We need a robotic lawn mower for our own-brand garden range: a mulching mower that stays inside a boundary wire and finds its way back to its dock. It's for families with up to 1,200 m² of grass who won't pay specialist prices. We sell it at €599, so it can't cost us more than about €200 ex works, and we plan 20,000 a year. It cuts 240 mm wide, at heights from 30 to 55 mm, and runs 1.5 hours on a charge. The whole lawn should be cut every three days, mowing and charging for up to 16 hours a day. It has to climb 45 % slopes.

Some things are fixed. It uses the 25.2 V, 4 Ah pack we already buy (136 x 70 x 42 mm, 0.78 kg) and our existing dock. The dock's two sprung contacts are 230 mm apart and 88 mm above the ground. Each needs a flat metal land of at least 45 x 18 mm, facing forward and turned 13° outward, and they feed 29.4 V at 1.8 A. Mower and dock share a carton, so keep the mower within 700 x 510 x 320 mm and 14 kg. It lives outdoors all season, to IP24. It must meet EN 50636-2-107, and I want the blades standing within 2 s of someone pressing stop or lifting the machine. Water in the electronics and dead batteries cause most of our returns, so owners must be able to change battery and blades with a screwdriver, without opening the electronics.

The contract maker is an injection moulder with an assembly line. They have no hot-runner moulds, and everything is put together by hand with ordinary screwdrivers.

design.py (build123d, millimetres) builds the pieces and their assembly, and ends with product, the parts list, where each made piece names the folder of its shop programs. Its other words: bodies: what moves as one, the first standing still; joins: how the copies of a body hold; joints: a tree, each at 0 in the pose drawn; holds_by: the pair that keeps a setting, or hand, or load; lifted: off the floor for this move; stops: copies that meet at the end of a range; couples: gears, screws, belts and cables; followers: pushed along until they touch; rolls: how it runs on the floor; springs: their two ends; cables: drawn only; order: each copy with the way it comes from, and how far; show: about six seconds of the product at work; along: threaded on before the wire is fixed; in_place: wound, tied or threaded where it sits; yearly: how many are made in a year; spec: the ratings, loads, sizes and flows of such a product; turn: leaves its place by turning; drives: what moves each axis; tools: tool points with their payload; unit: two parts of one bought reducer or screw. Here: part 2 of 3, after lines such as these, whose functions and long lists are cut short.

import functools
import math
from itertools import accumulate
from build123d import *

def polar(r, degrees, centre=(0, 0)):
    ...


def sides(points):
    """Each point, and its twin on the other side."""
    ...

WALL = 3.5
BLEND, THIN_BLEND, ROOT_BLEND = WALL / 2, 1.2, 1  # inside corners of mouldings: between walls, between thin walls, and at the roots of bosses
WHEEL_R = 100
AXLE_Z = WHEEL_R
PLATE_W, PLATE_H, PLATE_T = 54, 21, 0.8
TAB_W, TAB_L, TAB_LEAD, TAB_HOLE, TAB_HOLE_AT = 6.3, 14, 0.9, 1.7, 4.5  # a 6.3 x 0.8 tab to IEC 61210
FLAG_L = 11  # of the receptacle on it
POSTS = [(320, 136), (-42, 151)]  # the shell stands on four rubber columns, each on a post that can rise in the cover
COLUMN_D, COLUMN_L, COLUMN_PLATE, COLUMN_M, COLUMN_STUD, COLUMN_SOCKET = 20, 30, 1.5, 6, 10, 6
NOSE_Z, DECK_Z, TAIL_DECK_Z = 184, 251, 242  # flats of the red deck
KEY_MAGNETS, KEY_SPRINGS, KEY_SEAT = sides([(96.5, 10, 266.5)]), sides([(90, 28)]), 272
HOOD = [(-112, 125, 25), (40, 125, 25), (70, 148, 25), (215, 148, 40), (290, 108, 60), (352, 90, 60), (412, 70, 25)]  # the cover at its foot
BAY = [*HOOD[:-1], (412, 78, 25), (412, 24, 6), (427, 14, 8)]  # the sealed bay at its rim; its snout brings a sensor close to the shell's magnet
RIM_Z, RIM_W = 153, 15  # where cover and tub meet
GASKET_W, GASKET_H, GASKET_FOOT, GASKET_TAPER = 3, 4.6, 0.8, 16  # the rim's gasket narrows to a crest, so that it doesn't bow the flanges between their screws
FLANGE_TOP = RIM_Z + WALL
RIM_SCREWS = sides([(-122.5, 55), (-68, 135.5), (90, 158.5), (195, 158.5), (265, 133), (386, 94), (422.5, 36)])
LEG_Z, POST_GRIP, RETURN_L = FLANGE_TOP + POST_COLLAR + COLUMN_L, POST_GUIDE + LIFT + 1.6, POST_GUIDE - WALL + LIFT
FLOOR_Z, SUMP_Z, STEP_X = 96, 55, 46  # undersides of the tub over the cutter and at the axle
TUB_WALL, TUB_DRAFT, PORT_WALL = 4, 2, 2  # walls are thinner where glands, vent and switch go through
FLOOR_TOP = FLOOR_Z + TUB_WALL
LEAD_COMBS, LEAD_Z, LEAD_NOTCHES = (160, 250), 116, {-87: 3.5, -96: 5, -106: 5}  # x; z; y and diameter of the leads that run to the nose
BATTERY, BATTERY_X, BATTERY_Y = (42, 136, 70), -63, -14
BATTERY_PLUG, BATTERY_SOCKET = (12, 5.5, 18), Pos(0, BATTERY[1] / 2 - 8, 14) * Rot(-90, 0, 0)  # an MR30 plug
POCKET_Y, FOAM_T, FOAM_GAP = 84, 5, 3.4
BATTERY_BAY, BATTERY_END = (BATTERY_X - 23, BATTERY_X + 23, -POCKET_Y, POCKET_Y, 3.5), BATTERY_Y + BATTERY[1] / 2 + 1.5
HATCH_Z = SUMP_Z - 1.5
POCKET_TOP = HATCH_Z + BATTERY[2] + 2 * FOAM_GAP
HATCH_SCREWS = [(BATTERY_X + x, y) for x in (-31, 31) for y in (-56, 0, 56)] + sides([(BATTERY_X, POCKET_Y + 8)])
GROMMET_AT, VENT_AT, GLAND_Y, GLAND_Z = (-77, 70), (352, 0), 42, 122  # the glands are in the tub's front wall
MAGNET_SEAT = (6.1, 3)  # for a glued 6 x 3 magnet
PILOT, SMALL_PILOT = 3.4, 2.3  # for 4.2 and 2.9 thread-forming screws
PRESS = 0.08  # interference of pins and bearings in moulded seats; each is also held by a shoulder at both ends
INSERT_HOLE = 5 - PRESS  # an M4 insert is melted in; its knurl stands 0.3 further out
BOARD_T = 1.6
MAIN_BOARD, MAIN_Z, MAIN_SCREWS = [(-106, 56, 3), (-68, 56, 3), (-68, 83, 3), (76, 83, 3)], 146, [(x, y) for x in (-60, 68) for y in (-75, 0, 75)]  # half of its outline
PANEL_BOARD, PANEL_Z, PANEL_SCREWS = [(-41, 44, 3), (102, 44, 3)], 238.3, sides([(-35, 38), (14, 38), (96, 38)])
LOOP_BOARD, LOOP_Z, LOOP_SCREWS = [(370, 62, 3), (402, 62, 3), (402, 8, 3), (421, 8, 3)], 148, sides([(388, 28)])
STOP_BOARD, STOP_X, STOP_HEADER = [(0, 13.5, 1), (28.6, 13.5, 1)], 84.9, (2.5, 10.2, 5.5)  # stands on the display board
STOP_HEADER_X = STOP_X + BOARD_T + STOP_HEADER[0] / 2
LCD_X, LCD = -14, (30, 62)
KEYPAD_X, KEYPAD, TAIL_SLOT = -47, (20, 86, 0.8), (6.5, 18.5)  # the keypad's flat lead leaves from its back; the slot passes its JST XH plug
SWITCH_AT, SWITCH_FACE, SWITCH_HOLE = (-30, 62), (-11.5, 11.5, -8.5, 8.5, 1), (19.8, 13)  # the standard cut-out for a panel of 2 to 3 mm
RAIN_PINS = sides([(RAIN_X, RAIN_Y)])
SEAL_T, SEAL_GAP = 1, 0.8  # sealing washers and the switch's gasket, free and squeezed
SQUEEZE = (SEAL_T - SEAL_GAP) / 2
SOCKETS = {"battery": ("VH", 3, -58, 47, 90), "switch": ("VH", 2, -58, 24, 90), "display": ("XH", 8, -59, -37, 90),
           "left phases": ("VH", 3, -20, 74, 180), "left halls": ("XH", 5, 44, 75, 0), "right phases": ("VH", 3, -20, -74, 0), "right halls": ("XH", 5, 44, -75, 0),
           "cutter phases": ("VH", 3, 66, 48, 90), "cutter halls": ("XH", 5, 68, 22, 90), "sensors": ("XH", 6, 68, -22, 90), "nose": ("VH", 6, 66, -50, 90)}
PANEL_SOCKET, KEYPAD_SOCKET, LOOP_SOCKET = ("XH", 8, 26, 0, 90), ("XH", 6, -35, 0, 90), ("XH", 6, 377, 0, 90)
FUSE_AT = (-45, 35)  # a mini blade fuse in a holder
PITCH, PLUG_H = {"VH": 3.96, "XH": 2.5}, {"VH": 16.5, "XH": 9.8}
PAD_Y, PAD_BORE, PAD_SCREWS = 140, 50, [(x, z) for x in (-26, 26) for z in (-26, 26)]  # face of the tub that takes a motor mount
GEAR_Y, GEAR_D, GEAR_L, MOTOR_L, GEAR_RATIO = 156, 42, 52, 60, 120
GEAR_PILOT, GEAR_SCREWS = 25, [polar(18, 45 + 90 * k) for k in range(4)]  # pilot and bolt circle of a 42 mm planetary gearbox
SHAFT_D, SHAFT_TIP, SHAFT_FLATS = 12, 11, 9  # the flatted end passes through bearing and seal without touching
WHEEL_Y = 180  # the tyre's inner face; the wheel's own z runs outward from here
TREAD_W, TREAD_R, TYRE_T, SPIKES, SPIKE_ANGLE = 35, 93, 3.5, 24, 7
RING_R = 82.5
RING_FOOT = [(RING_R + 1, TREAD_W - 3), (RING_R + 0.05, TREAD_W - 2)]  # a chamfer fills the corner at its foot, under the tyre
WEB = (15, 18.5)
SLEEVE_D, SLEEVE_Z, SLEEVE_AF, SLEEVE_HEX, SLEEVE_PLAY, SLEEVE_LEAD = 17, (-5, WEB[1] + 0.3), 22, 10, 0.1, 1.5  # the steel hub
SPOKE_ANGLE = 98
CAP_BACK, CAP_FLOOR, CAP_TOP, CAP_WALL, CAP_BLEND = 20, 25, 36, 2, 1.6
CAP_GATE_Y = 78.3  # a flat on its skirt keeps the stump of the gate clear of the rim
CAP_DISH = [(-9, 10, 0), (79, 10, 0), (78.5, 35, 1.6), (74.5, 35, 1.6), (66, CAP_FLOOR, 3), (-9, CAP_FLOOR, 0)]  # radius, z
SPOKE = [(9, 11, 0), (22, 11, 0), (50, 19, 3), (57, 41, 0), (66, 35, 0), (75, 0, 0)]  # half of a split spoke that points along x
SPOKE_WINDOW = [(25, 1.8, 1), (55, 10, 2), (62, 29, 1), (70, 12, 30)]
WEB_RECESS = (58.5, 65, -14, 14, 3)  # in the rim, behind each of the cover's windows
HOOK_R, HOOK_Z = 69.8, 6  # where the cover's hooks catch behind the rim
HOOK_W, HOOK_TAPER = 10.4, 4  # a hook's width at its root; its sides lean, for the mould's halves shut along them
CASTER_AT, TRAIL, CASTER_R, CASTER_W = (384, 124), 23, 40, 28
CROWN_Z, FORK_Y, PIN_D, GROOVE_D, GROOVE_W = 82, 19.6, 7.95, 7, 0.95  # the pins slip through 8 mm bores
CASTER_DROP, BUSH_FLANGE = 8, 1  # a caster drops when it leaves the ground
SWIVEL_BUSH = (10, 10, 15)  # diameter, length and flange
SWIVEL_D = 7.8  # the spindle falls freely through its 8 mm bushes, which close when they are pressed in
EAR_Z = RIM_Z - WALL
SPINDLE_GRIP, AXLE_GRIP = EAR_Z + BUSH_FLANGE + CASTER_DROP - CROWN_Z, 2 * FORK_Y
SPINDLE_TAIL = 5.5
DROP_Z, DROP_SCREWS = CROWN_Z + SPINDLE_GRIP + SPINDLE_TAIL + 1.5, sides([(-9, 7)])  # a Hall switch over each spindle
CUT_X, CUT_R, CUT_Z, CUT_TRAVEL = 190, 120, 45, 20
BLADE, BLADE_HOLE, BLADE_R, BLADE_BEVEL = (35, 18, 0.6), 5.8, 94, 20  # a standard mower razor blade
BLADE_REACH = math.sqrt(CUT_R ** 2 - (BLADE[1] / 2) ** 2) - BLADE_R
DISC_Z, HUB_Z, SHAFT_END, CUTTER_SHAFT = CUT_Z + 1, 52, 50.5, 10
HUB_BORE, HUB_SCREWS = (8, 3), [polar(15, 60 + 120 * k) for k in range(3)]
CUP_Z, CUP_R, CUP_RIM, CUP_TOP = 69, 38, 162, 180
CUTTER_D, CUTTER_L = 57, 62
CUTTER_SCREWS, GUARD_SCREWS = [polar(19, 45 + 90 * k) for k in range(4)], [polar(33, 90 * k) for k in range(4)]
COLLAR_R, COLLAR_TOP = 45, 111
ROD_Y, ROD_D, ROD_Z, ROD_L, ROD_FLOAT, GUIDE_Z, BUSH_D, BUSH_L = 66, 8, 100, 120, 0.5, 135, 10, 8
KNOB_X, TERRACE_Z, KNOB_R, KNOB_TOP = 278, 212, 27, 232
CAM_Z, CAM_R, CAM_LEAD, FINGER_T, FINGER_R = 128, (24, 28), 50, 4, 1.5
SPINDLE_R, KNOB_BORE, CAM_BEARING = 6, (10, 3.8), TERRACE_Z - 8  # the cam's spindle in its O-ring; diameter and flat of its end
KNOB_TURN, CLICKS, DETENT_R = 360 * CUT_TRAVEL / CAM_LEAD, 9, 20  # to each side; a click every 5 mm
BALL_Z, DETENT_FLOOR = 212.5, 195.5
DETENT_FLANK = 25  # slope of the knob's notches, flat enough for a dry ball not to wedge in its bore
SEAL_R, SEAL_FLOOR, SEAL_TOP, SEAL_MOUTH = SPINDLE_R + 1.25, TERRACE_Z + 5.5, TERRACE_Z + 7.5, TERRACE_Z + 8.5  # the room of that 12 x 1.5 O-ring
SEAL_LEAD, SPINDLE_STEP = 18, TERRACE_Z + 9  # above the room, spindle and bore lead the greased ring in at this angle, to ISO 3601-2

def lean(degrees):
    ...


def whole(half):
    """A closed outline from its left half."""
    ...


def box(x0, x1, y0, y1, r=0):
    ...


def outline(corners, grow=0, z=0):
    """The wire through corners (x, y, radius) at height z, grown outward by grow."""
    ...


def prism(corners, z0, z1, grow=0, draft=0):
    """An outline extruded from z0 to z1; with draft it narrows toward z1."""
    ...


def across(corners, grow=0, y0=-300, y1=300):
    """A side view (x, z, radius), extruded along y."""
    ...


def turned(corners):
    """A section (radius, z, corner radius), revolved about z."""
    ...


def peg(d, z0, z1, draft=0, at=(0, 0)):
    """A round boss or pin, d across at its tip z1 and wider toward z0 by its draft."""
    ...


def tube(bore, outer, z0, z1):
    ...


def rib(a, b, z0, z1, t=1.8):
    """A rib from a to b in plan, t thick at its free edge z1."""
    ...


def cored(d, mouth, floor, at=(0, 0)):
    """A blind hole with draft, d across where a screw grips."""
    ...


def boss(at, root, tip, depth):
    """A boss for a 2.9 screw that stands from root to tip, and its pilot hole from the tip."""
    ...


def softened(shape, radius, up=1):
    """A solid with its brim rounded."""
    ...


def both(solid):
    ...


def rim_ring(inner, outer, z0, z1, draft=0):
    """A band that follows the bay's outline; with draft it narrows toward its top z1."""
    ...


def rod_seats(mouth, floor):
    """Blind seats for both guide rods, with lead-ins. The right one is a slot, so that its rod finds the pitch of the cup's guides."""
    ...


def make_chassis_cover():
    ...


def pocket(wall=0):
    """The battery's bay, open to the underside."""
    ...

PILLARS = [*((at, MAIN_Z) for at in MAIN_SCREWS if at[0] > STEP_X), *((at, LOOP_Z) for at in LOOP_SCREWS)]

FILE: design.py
@functools.cache
def tub_body(wall=0):
    """The tub below its flange as a solid, sunk by wall; pillars and the battery's bay rise into it from below."""
    side = [(-200, SUMP_Z, 0), (STEP_X - 4, SUMP_Z, 8), (STEP_X + 4, FLOOR_Z, 5), (500, FLOOR_Z, 0), (500, 200, 0), (-200, 200, 0)]
    thin = wall * 0.8
    pillars = [*(peg(7 + 2 * thin, FLOOR_Z - 2, z - 13.5 + thin, 1.5, at) for at, z in PILLARS), peg(15 + 2 * thin, FLOOR_Z - 2, CAM_Z - 0.8 * TUB_WALL + thin, 2, (KNOB_X, 0))]
    walls = prism(whole(BAY), EAR_Z - 1 + 2 * wall, 40, -wall + 2 * wall * lean(TUB_DRAFT), TUB_DRAFT)
    with BuildPart() as body:
        add(softened(walls & across(side, -wall), BLEND + TUB_WALL - wall, -1))
        add([pocket(wall), *pillars], mode=Mode.SUBTRACT)
        if wall:  # underneath, the bay's mouth stays square for its gasket
            fillet(body.edges(Select.NEW), wall / 2)
    return body.part


def on_axle(side=1):
    """Frame on the rear axle; its z runs outward from the middle of the mower."""
    return Pos(0, 0, AXLE_Z) * Rot(-90 * side, 0, 0)


def swivel_bore():
    """A seat with a lead-in for a flanged bush at each end of a caster's boss."""
    (d, length, _), low = SWIVEL_BUSH, FLOOR_Z + BUSH_FLANGE
    r = (d - PRESS) / 2
    return turned([(0, low - 1), (r + 1.4, low - 1), (r, low + 0.4), (r, low + length), (r - 0.5, EAR_Z - length), (r, EAR_Z - length), (r, EAR_Z - 0.4), (r + 1.4, EAR_Z + 1), (0, EAR_Z + 1)])


def gland_seat(side):
    """Frame on a gland's seat, which is sunk in the tub's front wall; its z runs outward."""
    return Pos(HOOD[-1][0] - (EAR_Z - 1 - GLAND_Z) * lean(TUB_DRAFT), side * GLAND_Y, GLAND_Z) * Rot(0, 90 + TUB_DRAFT, 0) * Pos(0, 0, PORT_WALL - TUB_WALL)


def make_chassis_tub():
    flange, floor = EAR_Z, FLOOR_TOP
    x, y = CASTER_AT
    rim_bosses = [peg(8.6, flange - 1, z, 0.7, at) for at in RIM_SCREWS for z in (RIM_Z, RIM_Z - 17)]
    board_bosses, board_pilots = zip(*(boss(at, z - (12 if at[0] > STEP_X else 14), z, 10.5) for at, z in [*((at, MAIN_Z) for at in MAIN_SCREWS), *((at, LOOP_Z) for at in LOOP_SCREWS)]))
    stays = both(rib((-38, 123), (-38, 97), SUMP_Z + 3, AXLE_Z + 30, 1.8))  # carry the pads down to the floor
    ties = [rib((at, -121), (at, 121), SUMP_Z + 3, SUMP_Z + 16, 2.2) for at in (-16, 12)]  # tie the two pads together under the motors
    with BuildPart() as pad:  # takes a motor mount
        add(peg(PAD_BORE + 8, 121, PAD_Y, 1))
        add([s for at in PAD_SCREWS for s in (peg(8.6, 121, PAD_Y, 1, at), rib(polar(27, math.degrees(math.atan2(at[1], at[0]))), at, 121, PAD_Y - 1))])
    with BuildPart() as ear:  # carries a caster
        add(prism([(x - 22, 85, 0), (x - 16, y + 16, 15), (x + 16, y + 16, 15), (x + 20, 70, 0)], flange - WALL, flange))
        add([peg(17, flange - 1, FLOOR_Z + BUSH_FLANGE, 0.6, CASTER_AT), rib((x - 6, y - 3), (x - 19, 84), flange - 1, FLOOR_Z + 3, 2), rib((x + 6, y - 3), (x + 15, 75), flange - 1, FLOOR_Z + 3, 2)])
        bosses, pilots = zip(*(boss((x + dx, y + dy), flange - 1, DROP_Z, DROP_Z - flange - 2) for dx, dy in DROP_SCREWS))
        add(bosses)
        add([*pilots, Pos(x, y) * swivel_bore()], mode=Mode.SUBTRACT)
    with BuildPart() as tub:
        add(tub_body())
        add(prism(whole(BAY), flange - WALL, flange, RIM_W))
        fillet(tub.edges(Select.NEW), BLEND)
        add([on_axle(s) * pad.part for s in (1, -1)])
        fillet(tub.edges(Select.NEW), THIN_BLEND)
        add(both(ear.part))
        add(tub_body(TUB_WALL).cut(*stays, *ties), mode=Mode.SUBTRACT)
        add([rim_ring(-TUB_WALL + 0.4, -1, flange - 1, RIM_Z), rim_ring(4, 6, flange - 1, RIM_Z)])  # groove for the gasket
        add([*rim_bosses, *board_bosses, *(peg(9.5, SUMP_Z + 1, SUMP_Z + 12, 1, at) for at in HATCH_SCREWS)])
        add([peg(2 * COLLAR_R, floor - 1, COLLAR_TOP, 0.5, (CUT_X, 0)), peg(11.6, CAM_Z - 1, CAM_Z + 9, 0.5, (KNOB_X, 0))])
        add([peg(14, floor - 1, GUIDE_Z - CUT_TRAVEL, 1, (CUT_X, s * ROD_Y)) for s in (1, -1)])
        ribs = [((CUT_X, ROD_Y + 6), (CUT_X, 144)), ((150, 40), (80, 110)), ((230, 40), (272, 82)), ((120, 18), (56, 18)), ((312, 50), (400, 50)), ((120, 96), (290, 96))]
        add([s for a, b in ribs for s in both(rib(a, b, floor - 1, floor + 10, 2.2))] + [rib((BATTERY_X - 22.5, BATTERY_END), (BATTERY_X + 22.5, BATTERY_END), POCKET_TOP + 1, POCKET_TOP - 15)])
        add([rib((at, -80), (at, -114), floor - 1, LEAD_Z + 7, 2) for at in LEAD_COMBS])
        add([prism(box(at - 2, at + 2, y - d / 2 - 0.1, y + d / 2 + 0.1), LEAD_Z - d / 2 - 0.2, LEAD_Z + 8, draft=-0.6) for at in LEAD_COMBS for y, d in LEAD_NOTCHES.items()], mode=Mode.SUBTRACT)
        holes = [*board_pilots, *(cored(PILOT, RIM_Z + 1, RIM_Z - 15, at) for at in RIM_SCREWS), *(cored(INSERT_HOLE, SUMP_Z - 1, SUMP_Z + 10, at) for at in HATCH_SCREWS)]
        holes += [peg(2 * COLLAR_R - 6, FLOOR_Z - 1, COLLAR_TOP + 1, 1, (CUT_X, 0)), peg(7, CAM_Z - 5, CAM_Z + 6.5, 1, (KNOB_X, 0))]
        holes += rod_seats(GUIDE_Z - CUT_TRAVEL, ROD_Z)
        holes += [peg(12, FLOOR_Z - 1, floor + 1, 0, VENT_AT), peg(16, floor + 0.5, FLOOR_Z + PORT_WALL, 30, VENT_AT), peg(10, POCKET_TOP - 1, POCKET_TOP + TUB_WALL + 1, 0.5, GROMMET_AT)]
        holes += [gland_seat(s) * hole for s in (1, -1) for hole in (peg(12.1, 1, -PORT_WALL - 0.1, 3), peg(22, TUB_WALL - PORT_WALL + 0.3, 0, 30))]
        holes += [on_axle(s) * hole for s in (1, -1) for hole in (peg(PAD_BORE - 0.6, PAD_Y + 1, 115, 0.8), *(cored(PILOT, PAD_Y + 1, PAD_Y - 17 - s * at[1] * lean(2), at) for at in PAD_SCREWS))]
        add(holes, mode=Mode.SUBTRACT)
    return tub.part


def make_rim_gasket():
    with BuildPart() as gasket:  # squeezed by a quarter
        add(rim_ring(0, GASKET_W, 0, GASKET_FOOT))
        add(rim_ring(0, GASKET_W, GASKET_FOOT, GASKET_H, GASKET_TAPER))
    return gasket.part


HATCH_PLAN = box(BATTERY_X - 38, BATTERY_X + 38, -POCKET_Y - 16, POCKET_Y + 16, 12)
HATCH_GASKET, HATCH_GASKET_T = box(BATTERY_X - 27, BATTERY_X + 27, -POCKET_Y - 4, POCKET_Y + 4, 5), 2


def make_battery_hatch():
    with BuildPart() as hatch:
        add(prism(HATCH_PLAN, HATCH_Z, HATCH_Z - WALL - 5, draft=2))
        add(prism(HATCH_PLAN, HATCH_Z - 10, HATCH_Z - WALL, -2.6, 2), mode=Mode.SUBTRACT)
        add([rib((BATTERY_X - 36, y), (BATTERY_X + 36, y), HATCH_Z - 1, HATCH_Z - 7) for y in (-72, -25, 25, 72)] + [rib((BATTERY_X, -72), (BATTERY_X, 72), HATCH_Z - 1, HATCH_Z - 6.5)])
        add(prism(box(*BATTERY_BAY), HATCH_Z, HATCH_Z + 2.7, -0.2) - prism(box(BATTERY_X - 21.2, BATTERY_X + 21.2, 1.8 - POCKET_Y, BATTERY_END - 1.2, 1.7), 0, 99) - prism(box(BATTERY_X - 21.2, BATTERY_X + 21.2, BATTERY_END + 0.6, POCKET_Y - 1.8, 1.7), 0, 99))  # locates hatch, gasket and pad
        add([peg(7, HATCH_Z - 1, SUMP_Z, 0, at) for at in HATCH_SCREWS])  # limit the gasket's squeeze
        add([peg(4.5, HATCH_Z - 4, SUMP_Z + 1, 0, at) for at in HATCH_SCREWS], mode=Mode.SUBTRACT)
    return hatch.part


def make_hatch_gasket():
    with BuildPart() as gasket:
        add(prism(HATCH_GASKET, 0, HATCH_GASKET_T))
        add(prism(box(*BATTERY_BAY), -1, 3), mode=Mode.SUBTRACT)
    return gasket.part


def make_battery_pad():
    with BuildPart() as pad:
        with BuildSketch():
            RectangleRounded(*BATTERY[:2], 4)
        extrude(amount=FOAM_T)
    return pad.part


FILM, FILM_T = box(LCD_X - LCD[0] / 2 - 6, LCD_X + LCD[0] / 2 + 6, -LCD[1] / 2 - 8, LCD[1] / 2 + 8, 5), 0.125


def make_display_film():
    with BuildPart() as film:
        add(prism(FILM, 0, FILM_T))
    return film.part


def board_blank(half, screws=(), pins=()):
    with BuildPart() as board:
        add(prism(whole(half), 0, BOARD_T))
        for points, d in ((screws, 3.2), (pins, 1.7)):
            for at in points:
                with Locations(at):
                    Hole(d / 2)
    return board.part


def make_main_board():
    pins = [polar(PITCH[series] * (k - (ways - 1) / 2), angle, (x, y)) for series, ways, x, y, angle in SOCKETS.values() if series == "VH" for k in range(ways)]
    return board_blank(MAIN_BOARD, MAIN_SCREWS, pins + [(FUSE_AT[0] + x, FUSE_AT[1] + y) for x, y in sides([(-1.7, 4.96), (1.7, 4.96)])])


def make_display_board():
    return board_blank(PANEL_BOARD, PANEL_SCREWS + RAIN_PINS)


def make_sensor_board():
    return board_blank(LOOP_BOARD, LOOP_SCREWS)


def make_stop_board():
    return board_blank(STOP_BOARD)


# ---------------------------------------------------------------- wheel drives; z along the axle
def make_motor_mount():
    """Holds gearbox, output bearing and lip seal. z is 0 on the tub's pad."""
    face, seat = GEAR_Y - PAD_Y, (24 - PRESS) / 2  # for a 6901 bearing
    with BuildPart() as mount:
        add(prism(box(-33, 33, -33, 33, 7), 0, 4, draft=1))
        add(turned([(0, -4), (24, -4), (24.7, -3.2), (24.8, 1), (27.4, 1), (27.4, 4), (25.3, 4, BLEND), (25, face + WALL, WALL), (14.7, face + WALL, 0.5), (14.4, face + 16.5, 0.5), (0, face + 16.5)]))
        add([rib(polar(24, a), polar(32, a), 3, face, 2) & Rot(0, 0, a) * across([(20, 0), (34, 0), (34, 3), (24, face + 1), (20, face + 1)]) for a in (0, 90, 180, 270)])
        add(turned([(0, -5), (22.2, -5), (21.8, face, 0.8), (GEAR_PILOT / 2 + 0.5, face), (GEAR_PILOT / 2 + 0.13, face + 0.4), (GEAR_PILOT / 2 + 0.13, face + 2.1), (seat, face + 2.5), (seat, face + 8), (10, face + 8), (10, face + 10), (10.9, face + 10), (10.9, face + 16), (12, face + 17), (0, face + 17)]), mode=Mode.SUBTRACT)
        add(turned(box(25.7, 28.5, -0.5, 1.5, 0.3)), mode=Mode.SUBTRACT)  # groove for a 52 x 2 O-ring
        add([peg(4.6, -1, 5, 0, at) for at in PAD_SCREWS] + [peg(3.4, face - 1, face + 4, 0, at) for at in GEAR_SCREWS], mode=Mode.SUBTRACT)
    return mount.part


def flats(d, across_flats, z0, z1):
    """A round with two flats."""
    return peg(d, z0, z1) & prism(box(-d, d, -across_flats / 2, across_flats / 2), z0, z1)


def hub_blank():
    with BuildPart() as blank:
        with BuildSketch(Plane.XY.offset(WEB[0])):
            RegularPolygon(SLEEVE_AF / 2, 6, major_radius=False)
        extrude(amount=-SLEEVE_HEX)
        add(peg(SLEEVE_D, *SLEEVE_Z))
    return blank.part


def make_wheel_hub():
    """Stands in the rim's mould. The nut clamps it to the shaft's shoulder, steel on steel; its hexagon drives the rim."""
    mouth, r = SLEEVE_Z[0], (SHAFT_TIP + SLEEVE_PLAY) / 2
    with BuildPart() as hub:
        add(hub_blank())
        add([flats(2 * r, SHAFT_FLATS + SLEEVE_PLAY, mouth, WEB[0]), peg(8.4, *SLEEVE_Z), peg(SHAFT_FLATS, mouth, mouth + SLEEVE_LEAD, 45)], mode=Mode.SUBTRACT)
    return hub.part


def make_wheel_rim():
    r, side = TREAD_R - TYRE_T, TREAD_W - 3
    with BuildPart() as rim:
        add(turned([(0, WEB[0]), (RING_R - 0.4, WEB[0], 1), (RING_R - 0.1, side - 3, THIN_BLEND), (r - 2.8, side - 3, THIN_BLEND), (r - 2.3, 0), (r + 0.4, 0), (r, side - 0.8), (r - 0.8, side), *RING_FOOT, (RING_R, TREAD_W + 1, 0.8), (RING_R - 3.2, TREAD_W + 1, 0.8), (RING_R - 3.4, WEB[1], 1), (0, WEB[1])]))
        add(peg(SLEEVE_AF + 8, WEB[0] + 1, WEB[0] - SLEEVE_HEX - WALL, 1))
        with PolarLocations(0, 12, 15):
            add([rib((SLEEVE_AF / 2 + 3, 0), (RING_R - 1, 0), WEB[0] + 1, 2), rib((RING_R - 2, 0), (r - 1.5, 0), side - 2, 2)])
        add(hub_blank(), mode=Mode.SUBTRACT)
        with PolarLocations(0, 3):
            add(rib((HOOK_R - 1.35, -5.3), (HOOK_R - 1.35, 5.3), WEB[0] + 1, HOOK_Z, 2))
            add(prism(box(HOOK_R - 0.2, HOOK_R + 3.4, -5.5, 5.5), WEB[0] - 0.5, WEB[1] + 0.5), mode=Mode.SUBTRACT)  # slots for the cover's hooks
            add(prism(box(*WEB_RECESS), WEB[1] - 1, WEB[1] + 0.5, draft=-20), mode=Mode.SUBTRACT)
    return rim.part


def make_tyre():
    """Moulded over the rim. The two rows of spikes are staggered, so that each draws toward its own side."""
    r, side = TREAD_R - TYRE_T, TREAD_W - 3
    spike = [(TREAD_R - 2, 4.8, 0), (WHEEL_R, 2, 1.6)]
    with BuildPart() as tyre:
        add(turned([(r + 0.4, 0), (TREAD_R - 0.3, 0), (TREAD_R, TREAD_W / 2), (TREAD_R - 0.3, TREAD_W, 1.5), (RING_R + 0.01, TREAD_W), *reversed(RING_FOOT), (r - 0.8, side), (r, side - 0.8)]))
        for start, z0, z1 in ((SPIKE_ANGLE - SPOKE_ANGLE, TREAD_W / 2 + 4, TREAD_W - 1), (SPIKE_ANGLE - SPOKE_ANGLE + 180 / SPIKES, TREAD_W / 2 - 4, 1)):
            with PolarLocations(0, SPIKES, start):
                add(prism(whole(spike), z0, z1, draft=1))
    return tyre.part


def cap_body(wall=0):
    """The wheel cover as a solid, sunk by wall: a dish with three split spokes round a six-sided centre."""
    centre = [(*polar(25, 120 * k + a), 2 + wall) for k in range(3) for a in (-20, 20)]
    spoke, middle = (prism(plan, top - wall, CAP_BACK - 4, -wall, -12) for plan, top in ((whole(SPOKE), CAP_TOP - 1.5), (centre, CAP_TOP + 0.5)))
    spoke, middle = (solid.fillet(ROOT_BLEND if wall else CAP_BLEND, solid.faces().sort_by(Axis.Z)[-1].edges()) for solid in (spoke, middle))
    with BuildPart() as body:
        add(Solid.revolve(Plane.XZ * (Face(outline(CAP_DISH, -wall)) & Face(outline(box(0, 100, 0, 100)))), 360, Axis.Z))
        with PolarLocations(0, 3):
            add(spoke & peg(2 * 76.5 - 2 * wall, 0, 50))
        add(middle)
        add(prism(box(-20, 20, CAP_GATE_Y - wall, 100), WEB[1] - 1, 50, draft=-0.6), mode=Mode.SUBTRACT)
        with PolarLocations(0, 3):
            add(prism(whole(SPOKE_WINDOW), 0, 50, wall - 1, -2.5), mode=Mode.SUBTRACT)
    return body.part


def make_wheel_cover():
    hook = [(HOOK_R + 0.2, CAP_BACK + 1), (HOOK_R, HOOK_Z), (HOOK_R - 1.1, HOOK_Z - 0.3), (HOOK_R + 0.6, HOOK_Z - 4), (HOOK_R + 1.5, HOOK_Z - 4), (HOOK_R + 1.7, CAP_BACK + 1)]
    with BuildPart() as cover:
        add(cap_body())
        add([cap_body(CAP_WALL), peg(200, 0, WEB[1])], mode=Mode.SUBTRACT)
        with PolarLocations(0, 3):
            add(across(hook) & prism(box(0, 100, -HOOK_W / 2, HOOK_W / 2), CAP_BACK + 1, 0, draft=HOOK_TAPER))
    return cover.part


# ---------------------------------------------------------------- casters; origin on the ground under the spindle
def make_caster_fork():
    side = [(-14, CROWN_Z + 4, 0), (-13.8, CROWN_Z - 4, 0), (TRAIL - 7, CASTER_R - 10, 8), (TRAIL + 10, CASTER_R - 10, 9), (TRAIL + 12, CROWN_Z + 4, 0)]
    end = [(0, CASTER_W / 2 + 2.5, 0), (CROWN_Z, CASTER_W / 2 + 1.4, 1), (CROWN_Z, 0, 0)]
    with BuildPart() as fork:
        add(prism(box(-16, TRAIL + 14, -FORK_Y - 0.3, FORK_Y + 0.3), CROWN_Z + 4, 0, draft=0.7))
        add(across(side), mode=Mode.INTERSECT)
        add(Plane.ZY * prism(whole(end), -60, 60), mode=Mode.SUBTRACT)
        add(turned([(0, CROWN_Z + 1), (7.6, CROWN_Z + 1), (7.4, FLOOR_Z, 0.5), (0, FLOOR_Z)]))
        add([s for a, b in (((6, 2), (TRAIL + 9, 16)), ((-2, 6), (-9, 17))) for s in both(rib(a, b, CROWN_Z + 3, FLOOR_Z - 4, 2))])
        add([peg(SWIVEL_D - PRESS, CROWN_Z - 1, FLOOR_Z + 1), Pos(TRAIL, 0, CASTER_R) * Rot(90, 0, 0) * peg(PIN_D - PRESS, -30, 30)], mode=Mode.SUBTRACT)
    return fork.part


def make_caster_wheel():
    w, r = CASTER_W / 2, CASTER_R
    half = [(PIN_D / 2 + 0.1, 0, 0), (PIN_D / 2 + 0.26, w + 1.5, 0), (7, w + 1.5, 0), (7.4, 1.6, 1), (r - 3.8, 1.6, 1.5), (r - 3.4, w, 0), (r - 1.4, w, 0.8), (r - 0.5, w - 4, 8), (r, 0, 0)]
    with BuildPart() as wheel:
        add(turned(whole(half)))
    return wheel.part


def clip_end(grip, tail=4, d=PIN_D):
    """The section of a pin's end, with a groove for a DIN 6799 size 7 clip at grip."""
    r = d / 2
    return [(r, grip), (GROOVE_D / 2, grip), (GROOVE_D / 2, grip + GROOVE_W), (r, grip + GROOVE_W), (r, grip + tail - 1), (r - 0.4, grip + tail), (0, grip + tail)]

def headed_pin(grip, tail=4, d=PIN_D):
    """Its head lies under z = 0."""
    with BuildPart() as pin:
        add(turned([(0, -2.6), (6.5, -2.6, 0.5), (6.5, 0, 0.3), (d / 2, 0, 0.25), *clip_end(grip, tail, d)]))
    return pin.part


def make_caster_spindle():
    """A magnet is glued into its tip."""
    tip = SPINDLE_GRIP + SPINDLE_TAIL
    with BuildPart() as spindle:
        add(headed_pin(SPINDLE_GRIP, SPINDLE_TAIL, SWIVEL_D))
        add(peg(MAGNET_SEAT[0], tip - MAGNET_SEAT[1], tip + 1), mode=Mode.SUBTRACT)
    return spindle.part


def make_caster_axle():
    return headed_pin(AXLE_GRIP)


# ---------------------------------------------------------------- cutter and height adjustment; origin on the ground under their axes
CUP_WALL, CUP_DRAFT = 2.5, 0.7
FOLD, CUFF_T, STRETCH, BEAD, TIE_W = 9, 1.4, 0.3, 1.5, 4.8  # the bellows is soft enough for the cutter's weight to fold it
CUP_FLOOR, CUFF_TOP = CUP_Z + WALL, CUP_RIM - THIN_BLEND
CUFF_R = CUP_R + (CUP_RIM - 5 - CUP_Z) * lean(CUP_DRAFT)


def make_motor_cup():
    flange = CUP_RIM + WALL
    bosses, pilots = zip(*((peg(7.4, CUP_FLOOR - 1, CUP_Z + 14, 0.7, at), cored(2.8, CUP_Z - 1, CUP_Z + 12, at)) for at in GUARD_SCREWS))
    rim_r = CUP_R + (CUP_RIM - CUP_Z) * lean(CUP_DRAFT)
    tip, seat = KNOB_X - CUT_X - CAM_R[0] + 3, BUSH_D / 2 + 0.05
    with BuildPart() as cup:
        add(turned([(0, CUP_Z - 6.5), (11.5, CUP_Z - 6.5), (11.7, CUP_Z, THIN_BLEND), (CUP_R, CUP_Z, CUP_WALL), (rim_r, CUP_RIM + 1), (rim_r - 0.2, CUP_TOP - 2), (0, CUP_TOP - 2)]))
        add(prism(whole([(-46, 30, 20), (-10, ROD_Y + 9, 8), (10, ROD_Y + 9, 8), (46, 30, 20)]), CUP_RIM, flange))
        fillet(cup.edges(Select.NEW), THIN_BLEND)
        add([peg(15, flange - 1, z, 0.7, (0, s * ROD_Y)) for s in (1, -1) for z in (GUIDE_Z, CUP_TOP)])  # guides
        fillet(cup.edges(Select.NEW), ROOT_BLEND)
        add([*both(rib((0, rim_r - 1), (0, ROD_Y - 6), flange - 1, CUP_TOP - 3, 2)), rib((rim_r - 1, 0), (rim_r + 6, 0), flange - 1, CUP_TOP - 3.5, 3)])
        add(Plane.YZ * prism([(-FINGER_T / 2, CUP_RIM - 0.5, FINGER_R), (FINGER_T / 2, CUP_RIM - 0.5, FINGER_R), (FINGER_T / 2 - 0.2, CUP_TOP - 3), (0.2 - FINGER_T / 2, CUP_TOP - 3)], rim_r + 4, tip + 1) & across([(0, 150), (tip, 150), (tip, CUP_RIM + 3), (tip - 12, CUP_TOP), (0, CUP_TOP)]))  # rides on the cam
        add(softened(peg(2 * (CUP_R - CUP_WALL), CUP_TOP + 1, CUP_FLOOR, CUP_DRAFT), THIN_BLEND, -1), mode=Mode.SUBTRACT)
        add(bosses)
        bore = turned([(0, CUP_Z - 7), (9.6, CUP_Z - 7), (8.9, CUP_Z - 6), (8.9, CUP_Z - 1), (6, CUP_Z - 1), (6, CUP_FLOOR - 1.2), (12.55, CUP_FLOOR - 1.2), (12.55, CUP_FLOOR + 1), (0, CUP_FLOOR + 1)])  # lip seal, motor's pilot
        guide = turned([(0, GUIDE_Z - 1), (6.4, GUIDE_Z - 1), (seat, GUIDE_Z + 0.4), (seat, GUIDE_Z + BUSH_L), (4.6, GUIDE_Z + BUSH_L), (4.25, CUP_TOP - BUSH_L), (seat, CUP_TOP - BUSH_L), (seat, CUP_TOP - 0.4), (6.4, CUP_TOP + 1), (0, CUP_TOP + 1)])
        add([bore, *pilots, *both(Pos(0, ROD_Y) * guide), *(peg(4.5, CUP_Z - 0.5, CUP_FLOOR + 1, 0, at) for at in CUTTER_SCREWS)], mode=Mode.SUBTRACT)
    return cup.part


def bellows_line():
    """The bellows' inside, from the tub's collar to the cup."""
    low, high, folds = COLLAR_TOP + 1, CUP_RIM - 12, 4
    pleats = [(COLLAR_R + FOLD * (k % 2), low + (high - low) * k / (2 * folds)) for k in range(1, 2 * folds)]
    return [(COLLAR_R - STRETCH, FLOOR_TOP), (COLLAR_R - STRETCH, low), *pleats, (CUFF_R - STRETCH, high + 2), (CUFF_R - STRETCH, CUFF_TOP)]


def make_bellows():
    line = bellows_line()
    with BuildPart() as bellows:
        add(turned([*line, *((r + (CUFF_T + STRETCH if k in (0, 1, len(line) - 2, len(line) - 1) else 2.3), z) for k, (r, z) in reversed(list(enumerate(line))))]))
        add([tube(2 * r + 1, 2 * r + 8.6, z, z + BEAD) for r, z in ((COLLAR_R, FLOOR_TOP), (CUFF_R, line[-1][1] - BEAD), (CUFF_R, line[-1][1] - 2 * BEAD - TIE_W))])  # beads keep the ties on
    return bellows.part


GUARD = [(25, CUP_Z, 0), (58, CUP_Z, 40), (113, CUP_Z - 4, 12), (128, CUT_Z + 2, 0)]  # its top
GUARD_SKIRT, COMB_SLOTS, COMB_ANGLE, COMB_GAP = CUT_Z - 6, 17, 56, 8  # in front the skirt is a comb, which passes grass and no finger


def make_blade_guard():
    edge_r, edge_z, _ = GUARD[-1]
    with BuildPart() as guard:
        add(turned([*GUARD, (edge_r - 0.4, GUARD_SKIRT, 1), (edge_r - 3.6, GUARD_SKIRT, 1), (edge_r - 4.4, edge_z, 0), (111.3, CUP_Z - 7.4, 8.5), (58, CUP_Z - WALL, 37), (25, CUP_Z - WALL, 0)]))
        with PolarLocations(edge_r - 2, COMB_SLOTS, -COMB_ANGLE, 2 * COMB_ANGLE, endpoint=True):
            add(prism(box(-4, 4, -COMB_GAP / 2, COMB_GAP / 2), edge_z - 0.5, GUARD_SKIRT - 1, draft=-3), mode=Mode.SUBTRACT)
        with PolarLocations(0, 12, 15):
            add(rib((44, 0), (108, 0), CUP_Z - 1, CUP_Z - 9.5, 1.8) & across([(0, 0), (120, 0), (120, CUP_Z - 5.7), (58, CUP_Z - 1.2), (0, CUP_Z - 1.2)]))
        add([peg(3.9, CUP_Z - 4, CUP_Z + 1, 0, at) for at in GUARD_SCREWS], mode=Mode.SUBTRACT)
    return guard.part


def one_flat(d, to_flat, z0, z1, draft=0):
    """A round with one flat, so large at z1."""
    return peg(d, z0, z1, draft) & prism(box(-d, to_flat, -d, d), z1, z0, draft=-draft)


HUB_END, HUB_TOP, HUB_PAD = SHAFT_END - 0.5, CUP_Z - 8, HUB_Z + 7  # the hub overhangs the shaft's end, so that its screw clamps it to the shoulder


def hub_casting():
    with BuildPart() as hub:
        add(turned([(0, HUB_END), (7.7, HUB_END, 0.5), (7.9, HUB_Z), (21, HUB_Z), (20.9, HUB_Z + 3.5, 0.8), (7.6, HUB_Z + 3.5, 1), (7.2, HUB_TOP, 0.5), (0, HUB_TOP)]))
        add([peg(8.6, HUB_Z + 3, HUB_PAD, 3, at) for at in HUB_SCREWS])
    return hub.part


def make_disc_hub():
    with BuildPart() as hub:
        add(hub_casting())
        add([one_flat(*HUB_BORE, HUB_END - 1, HUB_TOP + 1), *(peg(4, HUB_Z - 1, HUB_PAD + 1, 0, at) for at in HUB_SCREWS)], mode=Mode.SUBTRACT)
    return hub.part


BLADES = [polar(BLADE_R, 120 * k) for k in range(3)]


def make_cutting_disc():
    low = DISC_Z + 0.5
    with BuildPart() as disc:
        add(turned([(8, HUB_Z - 3), (24, HUB_Z - 3, 10), (42, low, 10), (103, low, 1.5), (102.7, low + 6), (100.5, low + 6), (100.2, low + 3, 1), (42, low + 3, 10), (24, HUB_Z, 10), (8, HUB_Z)]))
        add([peg(10.5, low + 1, z, 1, at) for at in BLADES for z in (DISC_Z, DISC_Z + 9.5)])
        with PolarLocations(0, 6, 30):
            add(rib((30, 0), (101, 0), low + 2.6, low + 5.5, 1.6))
        add([peg(INSERT_HOLE, DISC_Z - 1, DISC_Z + 7.5, 0, at) for at in BLADES] + [peg(4.5, 40, 60, 0, at) for at in HUB_SCREWS], mode=Mode.SUBTRACT)
    return disc.part


def make_blade():
    length, width, t = BLADE
    with BuildPart() as blade:
        with BuildSketch(Plane.YZ.offset(BLADE_REACH - length)):
            Trapezoid(width, t, BLADE_BEVEL, align=(Align.CENTER, Align.MIN))  # both long edges cut
        extrude(amount=length)
        Hole(BLADE_HOLE / 2)
    return blade.part


SPINDLE_TOP, SPINDLE_NOSE = KNOB_TOP - 2.5, SPINDLE_R - (SPINDLE_STEP - SEAL_TOP) * lean(SEAL_LEAD)


def make_height_cam():
    """A helical face cam. The lug between the ends of its ramp stops the knob against the cup's finger."""
    inner, outer = CAM_R
    half = KNOB_TURN + math.degrees(math.asin(FINGER_T / 2 / inner))
    slope = CAM_LEAD / (2 * math.pi * (inner + 0.15))
    ramp = CUP_RIM - 0.5 + FINGER_R * (1 - math.hypot(1, slope)) - (FINGER_T / 2 - FINGER_R) * slope  # its height under the finger
    rise = CAM_LEAD * half / 180
    rails = [Pos(0, 0, ramp - rise / 2) * Rot(0, 0, 180 + half) * Edge.make_helix(CAM_LEAD, rise, r, lefthand=True) for r in (inner - 2, outer + 2)]
    low, top = ramp - rise / 2 + 1, CUP_RIM + CUT_TRAVEL + 6
    shoulder = CAM_BEARING - 0.4  # under the cover: neither the detent's spring nor a turn on its back lifts the cam
    with BuildPart() as cam:
        add(turned([(0, CAM_Z), (outer + 0.1, CAM_Z), (outer - 0.6, top), (inner + 0.4, top), (inner - 0.2, CAM_Z + 3, 1), (9.4, CAM_Z + 3, 1), (8.4, shoulder), (SPINDLE_R + 0.2, shoulder),
                    (SPINDLE_R, SEAL_TOP, 1), (SPINDLE_NOSE, SPINDLE_STEP, 0.3), (0, SPINDLE_STEP)]))
        add(one_flat(KNOB_BORE[0] - 0.1, KNOB_BORE[1] - 0.05, SPINDLE_STEP - 1, SPINDLE_TOP, 0.6))
        add(Solid.extrude(Face.make_surface_from_curves(*rails), (0, 0, 60)), mode=Mode.SUBTRACT)
        add(Rot(0, 0, 180 + half) * Plane.YZ * prism([(-1, low), (0.05, low), (0.05 + 60 * lean(0.6), low + 60), (-1, low + 60)], inner - 3, outer + 3), mode=Mode.SUBTRACT)  # draft on the lug
        add([turned([(0, CAM_Z - 1), (6, CAM_Z - 1), (5.9, CAM_Z + 10), (4.9, shoulder - 3.2), (3, shoulder - 3.2), (2.8, SPINDLE_TOP - 18), (0, SPINDLE_TOP - 18)]), cored(PILOT, SPINDLE_TOP + 1, SPINDLE_TOP - 15.5)], mode=Mode.SUBTRACT)
    return cam.part


def make_height_knob():
    """Its hub ends in a nose, which keeps the O-ring below the lead-ins."""
    low, under = TERRACE_Z + 1.8, SPINDLE_TOP
    nose = [(SEAL_R + 0.25, SPINDLE_STEP), (SEAL_R - 0.15, SEAL_TOP + 0.1), (SPINDLE_R + 0.1, SEAL_TOP + 0.1), (SPINDLE_NOSE + 0.15, SPINDLE_STEP), (0, SPINDLE_STEP)]
    with BuildPart() as knob:
        add(turned([(0, KNOB_TOP), (KNOB_R - 1, KNOB_TOP, 2.5), (KNOB_R, low), (KNOB_R - 2.2, low), (KNOB_R - 3.2, under, THIN_BLEND), (DETENT_R + 1.3, under, THIN_BLEND), (DETENT_R + 1, low), (DETENT_R - 1, low),
                    (DETENT_R - 1.3, under, THIN_BLEND), (SEAL_R + 0.35, under, THIN_BLEND), *nose]))
        with PolarLocations(KNOB_R - 0.6, 18, 10):
            add(peg(2.4, low, KNOB_TOP - 3, 1.5))  # grip
        add(prism([(0.8 - KNOB_R, 2.5), (-KNOB_R - 3.5, 0), (0.8 - KNOB_R, -2.5)], low, low + 3))  # pointer
        apex, fall = BALL_Z + 3 / math.cos(math.radians(DETENT_FLANK)), 5 * lean(DETENT_FLANK)
        with PolarLocations(DETENT_R, CLICKS, -KNOB_TURN, 2 * KNOB_TURN, endpoint=True):
            add(Plane.YZ * prism([(-5, apex - fall), (5, apex - fall), (0, apex)], -2.5, 2.5), mode=Mode.SUBTRACT)
        add([one_flat(*KNOB_BORE, TERRACE_Z, under, 0.6), peg(4.6, under - 1, KNOB_TOP + 1)], mode=Mode.SUBTRACT)
    return knob.part


# ---------------------------------------------------------------- springs and bought parts
def make_ring(bore, outer, height, z=0):
    """A washer, bush, seal, insert or bearing ring; also a coil spring, drawn at its fitted length."""
    with BuildPart() as ring:
        with BuildSketch(Plane.XY.offset(z)):
            Circle(outer / 2)
            Circle(bore / 2, mode=Mode.SUBTRACT)
        extrude(amount=height)
    return ring.part


RETURN_WIRE, KEY_WIRE, DETENT_WIRE = 0.9, 0.7, 0.9
RETURN_D = 15
KEY_SPRING_D, KEY_SPRING_L, DETENT_D = 7.6, KEY_SEAT - DECK_Z, 5.8
DETENT_L = BALL_Z - DETENT_FLOOR - math.sqrt(3 ** 2 - (DETENT_D / 2 - DETENT_WIRE) ** 2)  # the 6 mm ball nests in its end


def make_return_spring():
    return make_ring(RETURN_D - 2 * RETURN_WIRE, RETURN_D, RETURN_L)


def make_key_spring():
    return make_ring(KEY_SPRING_D - 2 * KEY_WIRE, KEY_SPRING_D, KEY_SPRING_L)


def make_detent_spring():
    return make_ring(DETENT_D - 2 * DETENT_WIRE, DETENT_D, DETENT_L)


def make_tie(r):
    """Squeezes a cuff of the bellows by a sixth. Its head is left off"""
    bore = 2 * (r + CUFF_T)
    return make_ring(bore, bore + 2.4, TIE_W)


def make_screw(d, length, tapping=False):
    """A pan head screw with a cross recess."""
    head, high, tip = (1.9 * d, 0.83 * d, 0.8 * d) if tapping else (*{3: (5.6, 2.4), 4: (8, 3.1)}[d], 0.12 * d)
    with BuildPart() as screw:
        add(turned([(0, -length), (0.1 * d if tapping else 0.39 * d, -length), (d / 2, tip - length), (d / 2, 0), (head / 2, 0), (head / 2, 0.55 * high), (0.32 * head, high), (0, high)]))
        with Locations((0, 0, high)), PolarLocations(0, 2, 0, 180):
            Box(d, 0.2 * d, high, mode=Mode.SUBTRACT)
    return screw.part


def make_blade_screw():
    with BuildPart() as screw:
        add(turned([(0, -7), (1.6, -7), (2, -6.5), (2, -1), (2.75, -1), (2.75, 0), (4.25, 0), (4.25, 2.4, 0.6), (0, 2.4)]))
        with Locations((0, 0, 2.4)):
            Box(10, 1, 2.4, mode=Mode.SUBTRACT)
    return screw.part


def make_nut(d, across_flats, height, collar=0):
    with BuildPart() as nut:
        with BuildSketch():
            RegularPolygon(across_flats / 2, 6, major_radius=False)
        extrude(amount=height)
        if collar:
            add(peg(across_flats - 2, height, height + collar, 14))
        Hole(d / 2)
    return nut.part


def make_clip():
    with BuildPart() as clip:
        add(tube(GROOVE_D, 14, 0, 0.9))
        add(prism(whole([(0, 3.1), (3.5, 3.1), (8, 4.2)]), -1, 1), mode=Mode.SUBTRACT)
    return clip.part


def make_o_ring(bore, cord):
    with BuildPart() as ring:
        Torus((bore + cord) / 2, cord / 2)
    return ring.part


def make_round(section):
    """A magnet, rod, grommet or other round part from its section."""
    with BuildPart() as part:
        add(turned(section))
    return part.part


def make_ball():
    with BuildPart() as ball:
        Sphere(3)
    return ball.part


def make_gland():
    with BuildPart() as gland:
        with BuildSketch():
            RegularPolygon(7.5, 6, major_radius=False)
        extrude(amount=3.5)
        add(turned([(0, -8), (6, -8), (6, 5.5), (8.35, 5.5), (8.35, 16), (6, 22), (0, 22)]))
        Hole(2.6)
    return gland.part


def make_block(x, y, z, r=1):
    """The display, the keypad, a header or the battery's plug."""
    with BuildPart() as block:
        with BuildSketch():
            RectangleRounded(x, y, r)
        extrude(amount=z)
    return block.part


def make_battery():
    """Its socket is in the left end, low enough for two fingers to reach through the hatch."""
    with BuildPart() as battery:
        add(make_block(*BATTERY, 5))
        add(BATTERY_SOCKET * make_block(*BATTERY_PLUG), mode=Mode.SUBTRACT)
    return battery.part


def make_receptacle():
    """An insulated flag, whose core leaves upward; z = 0 is the terminal's tip."""
    with BuildPart() as receptacle:
        add([prism(box(-2.5, 2.5, -4.7, 4.7, 1.2), -5, 7), prism(box(-2.5, 2.5, 0, FLAG_L, 1.2), -5, 0)])
        add(prism(box(-PLATE_T / 2, PLATE_T / 2, -TAB_W / 2, TAB_W / 2), 0, 8), mode=Mode.SUBTRACT)
        add(Pos(-1, 0, TAB_HOLE_AT) * Rot(0, 90, 0) * peg(TAB_HOLE - 0.1, 0, 1.1))  # latch
    return receptacle.part


def make_shell_column():
    """The rubber of a buffer, with the tapped plate that is bonded under it."""
    r, m = COLUMN_D / 2, COLUMN_M / 2
    return make_round([(m, 0), (r, 0), (r, COLUMN_L - COLUMN_PLATE), (0, COLUMN_L - COLUMN_PLATE), (0, COLUMN_SOCKET), (m, COLUMN_SOCKET)])


def make_column_stud():
    """The plate and stud that are bonded on top of a buffer."""
    r, m, tip = COLUMN_D / 2, COLUMN_M / 2, COLUMN_L + COLUMN_STUD
    return make_round([(0, COLUMN_L - COLUMN_PLATE), (r, COLUMN_L - COLUMN_PLATE), (r, COLUMN_L), (m, COLUMN_L), (m, tip - 0.6), (m - 0.6, tip), (0, tip)])


def make_caster_bush():
    d, length, flange = SWIVEL_BUSH
    return make_round([(4.02, -BUSH_FLANGE), (flange / 2, -BUSH_FLANGE), (flange / 2, 0), (d / 2, 0), (d / 2, length - BUSH_FLANGE - 0.5), (d / 2 - 0.3, length - BUSH_FLANGE), (4.02, length - BUSH_FLANGE)])


def make_drop_switch():
    """Potted; it senses on its z axis, and has a flange for two screws."""
    with BuildPart() as switch:
        add([prism(box(-13, 4, -11.5, 11.5, 2), 0, 2.5), prism(box(-4, 4, -11.5, 11.5, 2), 0, 6)])
        with Locations(*DROP_SCREWS):
            Hole(1.65)
    return switch.part


def make_switch_gasket():
    with BuildPart() as gasket:
        add(prism(box(*SWITCH_FACE), 0, SEAL_T))
        add(prism(box(-9.5, 9.5, -6.35, 6.35), -1, 2), mode=Mode.SUBTRACT)
    return gasket.part


def make_main_switch():
    with BuildPart() as switch:
        add([prism(box(*SWITCH_FACE), 0, 2), prism(box(-9.5, 9.5, -6.35, 6.35), -11, 0)])
        add(across([(-10.5, -SEAL_GAP - PORT_WALL), (10.5, -SEAL_GAP - PORT_WALL), (9.4, -9), (-9.4, -9)], 0, -3, 3))  # clips
        add(across([(-8.3, 1), (8.3, 1), (8.3, 5.1), (0, 3.1), (-8.3, 2.5)], 0, -5, 5))
        add([prism(box(x - 0.4, x + 0.4, -2.4, 2.4), -17.1, -10) for x in (-3.5, 3.5)])
    return switch.part


def make_socket(series, ways):
    """A JST header with its keyed plug in place."""
    half, deep = PITCH[series] * (ways - 1) / 2 + 2.3, {"VH": 4, "XH": 2.8}[series]
    with BuildPart() as socket:
        add([prism(box(-half, half, -deep, deep), 0, 0.6 * PLUG_H[series]), prism(box(0.6 - half, half - 0.6, 0.7 - deep, deep - 1.2), 1, PLUG_H[series])])
        add(prism(box(-1.5, 1.5, deep - 1.5, deep + 0.5), 3, 0.85 * PLUG_H[series]))  # key and latch
    return socket.part


GEAR_BACK = GEAR_Y - GEAR_L
MOTOR_BACK = GEAR_BACK - MOTOR_L
NUT_SEAT = WHEEL_Y + SLEEVE_Z[1]


def make_wheel_motor():
    r = GEAR_D / 2
    return make_round([(0, MOTOR_BACK), (r - 2, MOTOR_BACK), (r - 2, MOTOR_BACK + 8), (r - 0.2, MOTOR_BACK + 8, 1), (r - 0.2, GEAR_BACK), (2.53, GEAR_BACK), (2.53, GEAR_BACK - 6), (12.4, GEAR_BACK - 6), (12.4, MOTOR_BACK + 12), (2.53, MOTOR_BACK + 12), (2.53, MOTOR_BACK + 5), (0, MOTOR_BACK + 5)])


def make_wheel_rotor():
    return make_round([(0, MOTOR_BACK + 5.1), (2.5, MOTOR_BACK + 5.1), (2.5, MOTOR_BACK + 12.1), (12, MOTOR_BACK + 12.1), (12, GEAR_BACK - 6.1), (2.5, GEAR_BACK - 6.1), (2.5, GEAR_BACK + 0.5), (4, GEAR_BACK + 0.5), (4, GEAR_BACK + 9), (0, GEAR_BACK + 9)])


def make_gearbox():
    r = GEAR_D / 2
    with BuildPart() as gearbox:
        add(turned([(17, GEAR_BACK), (r, GEAR_BACK), (r, GEAR_Y, 0.5), (GEAR_PILOT / 2, GEAR_Y), (GEAR_PILOT / 2, GEAR_Y + 2), (10, GEAR_Y + 2), (10, GEAR_Y), (SHAFT_D / 2 + 0.03, GEAR_Y), (SHAFT_D / 2 + 0.03, GEAR_Y - 10), (17, GEAR_Y - 10)]))
        add([peg(3, GEAR_Y + 1, GEAR_Y - 8, 0, at) for at in GEAR_SCREWS], mode=Mode.SUBTRACT)
    return gearbox.part


def make_gearbox_output():
    """A 14 degree cone leads the bearing and the seal's lip on to its full diameter."""
    root = WHEEL_Y + SLEEVE_Z[0] - 0.5
    with BuildPart() as output:
        add(turned([(0, GEAR_BACK + 9.5), (16.5, GEAR_BACK + 9.5), (16.5, GEAR_Y - 10.1), (SHAFT_D / 2, GEAR_Y - 10.1), (SHAFT_D / 2, root - 2), (SHAFT_TIP / 2, root), (4, root), (4, NUT_SEAT + 12), (3.3, NUT_SEAT + 13), (0, NUT_SEAT + 13)]))
        add(flats(SHAFT_TIP, SHAFT_FLATS, root, WHEEL_Y + WEB[0]))
    return output.part


def make_cutter_motor():
    r, top, bore = CUTTER_D / 2, CUP_FLOOR + CUTTER_L, CUTTER_SHAFT / 2 + 0.03
    with BuildPart() as motor:
        add(turned([(bore, CUP_FLOOR - 1.2), (12.5, CUP_FLOOR - 1.2), (12.5, CUP_FLOOR), (r, CUP_FLOOR, 1), (r, top - 9), (r - 2, top - 9), (r - 2, top, 2), (0, top), (0, top - 4), (4.03, top - 4), (4.03, top - 12), (15.4, top - 12), (15.4, CUP_FLOOR + 10), (bore, CUP_FLOOR + 10)]))
        add([peg(4, CUP_FLOOR - 1, CUP_FLOOR + 9.5, 0, at) for at in CUTTER_SCREWS], mode=Mode.SUBTRACT)
    return motor.part


def make_cutter_rotor():
    """Its flatted end passes the seal without touching; a cone leads the lip on to the shaft."""
    top, r = CUP_FLOOR + CUTTER_L, CUTTER_SHAFT / 2
    with BuildPart() as rotor:
        add(turned([(0, HUB_TOP), (r - 0.3, HUB_TOP), (r, HUB_TOP + 1.2), (r, CUP_FLOOR + 10.1), (15, CUP_FLOOR + 10.1), (15, top - 12.1), (4, top - 12.1), (4, top - 4.1), (0, top - 4.1)]))
        add(one_flat(HUB_BORE[0] - 0.02, HUB_BORE[1] - 0.01, SHAFT_END, HUB_TOP))
        add(peg(4, SHAFT_END - 1, SHAFT_END + 11), mode=Mode.SUBTRACT)
    return rotor.part


# ---------------------------------------------------------------- assembly
SIDES = (1, -1)  # left, right
OVER = Rot(180, 0, 0)
BATTERY_AT = Pos(BATTERY_X, BATTERY_Y, HATCH_Z + FOAM_GAP)


def spread(points, z, turn=Rot(), centre=(0, 0)):
    return [Pos(centre[0] + x, centre[1] + y, z) * turn for x, y in points]


def socket_places(series, ways):
    return [Pos(x, y, MAIN_Z + BOARD_T) * Rot(0, 0, a) for s, n, x, y, a in SOCKETS.values() if (s, n) == (series, ways)]


if __name__ == "__main__":
    axles = [on_axle(s) for s in SIDES]
    wheels = [axle * Pos(0, 0, WHEEL_Y) * Rot(0, 0, SPOKE_ANGLE) for axle in axles]
    casters = [Pos(CASTER_AT[0], s * CASTER_AT[1]) for s in SIDES]
    caster_axles = [caster * Pos(TRAIL, 0, CASTER_R) * Rot(90 * s, 0, 0) for caster, s in zip(casters, SIDES)]
    cutter, knob = Pos(CUT_X, 0), Pos(KNOB_X, 0)
    blades = [cutter * Rot(0, 0, 120 * k) * Pos(BLADE_R, 0, CUT_Z) for k in range(3)]
    posts, glands = [Pos(post) for post in sides(POSTS)], [gland_seat(s) for s in SIDES]
    screw, small_screw, m4_screw = make_screw(4.2, 16, True), make_screw(2.9, 9.5, True), make_screw(4, 10)
    rim, tyre, wheel_cover, mount = make_wheel_rim(), make_tyre(), make_wheel_cover(), make_motor_mount()
    magnet, insert = make_round(box(0, 3, 0, 3)), make_ring(4, 5, 6, -6)
    sealing_washer = make_ring(2.7, 7, SEAL_T, -SQUEEZE)
    assembly = Compound(children=[
        Pos() * make_chassis_tub(),  # Chassis tub-1
        Pos(0, 0, RIM_Z - WALL) * make_rim_gasket(),  # Rim gasket-1
        Pos() * make_chassis_cover(),  # Chassis cover-1
        *[p * screw for p in spread(RIM_SCREWS, FLANGE_TOP)],  # Rim screw
        *[p * make_ring(11.7, 15, SEAL_T, -SQUEEZE) for p in (*glands, Pos(*VENT_AT, FLOOR_Z) * OVER)],  # Port seal
        *[gland * Pos(0, 0, SEAL_GAP) * make_gland() for gland in glands],  # Cable gland
        *[gland * Pos(0, 0, -PORT_WALL) * OVER * make_nut(12, 18, 6) for gland in glands],  # Gland nut
        Pos(*VENT_AT, FLOOR_Z) * make_round([(0, -5), (8.5, -5, 1), (8.5, -SEAL_GAP), (6, -SEAL_GAP), (6, PORT_WALL), (6.4, PORT_WALL), (5.4, PORT_WALL + 3), (4, PORT_WALL + 3), (4, -2), (0, -2)]),  # Vent plug-1
        Pos(*GROMMET_AT, POCKET_TOP) * make_round([(2.5, -2), (5, -2), (5.9, 0), (5, 0), (5, TUB_WALL), (7, TUB_WALL), (7, TUB_WALL + 1.5), (2.5, TUB_WALL + 1.5)]),  # Grommet-1
        BATTERY_AT * make_battery(),  # Battery-1
        BATTERY_AT * BATTERY_SOCKET * make_block(*BATTERY_PLUG),  # Battery plug-1
        *[Pos(BATTERY_X, BATTERY_Y, z) * make_battery_pad() for z in (HATCH_Z, POCKET_TOP - FOAM_T)],  # Battery pad
        Pos(0, 0, HATCH_Z) * make_hatch_gasket(),  # Hatch gasket-1
        Pos() * make_battery_hatch(),  # Battery hatch-1
        *[p * insert for p in spread(HATCH_SCREWS, SUMP_Z, OVER)],  # Hatch insert
        *[p * m4_screw for p in spread(HATCH_SCREWS, HATCH_Z - WALL, OVER)],  # Hatch screw
        Pos(0, 0, MAIN_Z) * make_main_board(),  # Main board-1
        *[p * small_screw for p in spread(MAIN_SCREWS, MAIN_Z + BOARD_T)],  # Main board screw
        *[p * make_socket("VH", 2) for p in socket_places("VH", 2)],  # Supply plug
        *[p * make_socket("VH", 6) for p in socket_places("VH", 6)],  # Nose plug
        *[p * make_socket("VH", 3) for p in socket_places("VH", 3)],  # Power plug
        *[p * make_socket("XH", 5) for p in socket_places("XH", 5)],  # Hall plug
        *[p * make_socket("XH", 6) for p in (*socket_places("XH", 6), Pos(*LOOP_SOCKET[2:4], LOOP_Z + BOARD_T) * Rot(0, 0, 90))],  # Sensor plug
        *[p * make_socket("XH", 8) for p in (*socket_places("XH", 8), Pos(*PANEL_SOCKET[2:4], PANEL_Z) * OVER * Rot(0, 0, 90))],  # Display plug
        Pos(0, 0, LOOP_Z) * make_sensor_board(),  # Sensor board-1
        *[p * small_screw for p in spread(LOOP_SCREWS, LOOP_Z + BOARD_T)],  # Sensor board screw
        Pos(0, 0, PANEL_Z) * make_display_board(),  # Display board-1
        *[p * small_screw for p in spread(PANEL_SCREWS, PANEL_Z, OVER)],  # Display board screw
        Pos(LCD_X, 0, PANEL_Z + BOARD_T) * make_block(*LCD, 11, 0.5),  # Display-1
        Pos(0, 0, DECK_Z) * make_display_film(),  # Display film-1
        Pos(KEYPAD_X, 0, DECK_Z) * make_block(*KEYPAD, 3),  # Keypad-1
        Pos(*KEYPAD_SOCKET[2:4], PANEL_Z) * OVER * Rot(0, 0, 90) * make_socket("XH", 6),  # Keypad plug-1
        Plane((STOP_X, 0, PANEL_Z + BOARD_T), (0, 0, 1), (1, 0, 0)).location * make_stop_board(),  # Stop board-1
        Pos(STOP_HEADER_X, 0, PANEL_Z + BOARD_T) * make_block(*STOP_HEADER, 0.3),  # Stop header-1
        Pos(*SWITCH_AT, DECK_Z + SEAL_GAP) * make_main_switch(),  # Main switch-1
        Pos(*SWITCH_AT, DECK_Z - SQUEEZE) * make_switch_gasket(),  # Switch gasket-1
        *[p * sealing_washer for p in spread(RAIN_PINS, DECK_Z)],  # Rain pin washer
        *[p * make_screw(3, 20) for p in spread(RAIN_PINS, DECK_Z + SEAL_GAP)],  # Rain pin
        *[p * make_nut(3, 5.5, 2.4) for p in spread(RAIN_PINS, PANEL_Z, OVER)],  # Rain pin nut
        *[axle * Pos(0, 0, PAD_Y) * mount for axle in axles],  # Motor mount
        *[axle * Pos(0, 0, PAD_Y + 0.75) * make_o_ring(52, 2) for axle in axles],  # Mount O-ring
        *[axle * p * screw for axle in axles for p in spread(PAD_SCREWS, PAD_Y + 4)],  # Mount screw
        *[axle * make_wheel_motor() for axle in axles],  # Wheel motor
        *[axle * make_wheel_rotor() for axle in axles],  # Wheel rotor
        *[axle * make_gearbox() for axle in axles],  # Gearbox
        *[axle * Rot(0, 0, SPOKE_ANGLE) * make_gearbox_output() for axle in axles],  # Gearbox output
        *[axle * p * make_screw(3, 8) for axle in axles for p in spread(GEAR_SCREWS, GEAR_Y + WALL)],  # Gearbox screw
        *[axle * Pos(0, 0, GEAR_Y + 2) * make_ring(15.9, 24, 6) for axle in axles],  # Wheel bearing outer
        *[axle * Pos(0, 0, GEAR_Y + 2) * make_ring(12, 15.8, 6) for axle in axles],  # Wheel bearing inner
        *[axle * Pos(0, 0, GEAR_Y + 10) * make_round([(11, 0), (11, 6), (6, 6), (6, 4.5), (7, 3), (9.5, 4.5), (9.5, 0)]) for axle in axles],  # Wheel seal
        *[wheel * make_wheel_hub() for wheel in wheels],  # Wheel hub
        *[wheel * rim for wheel in wheels],  # Wheel rim
        *[wheel * tyre for wheel in wheels],  # Tyre
        *[axle * Pos(0, 0, NUT_SEAT) * make_ring(8.4, 16, 1.6) for axle in axles],  # Wheel washer
        *[axle * Pos(0, 0, NUT_SEAT + 1.6) * make_nut(8, 13, 6.8, 2.4) for axle in axles],  # Wheel nut
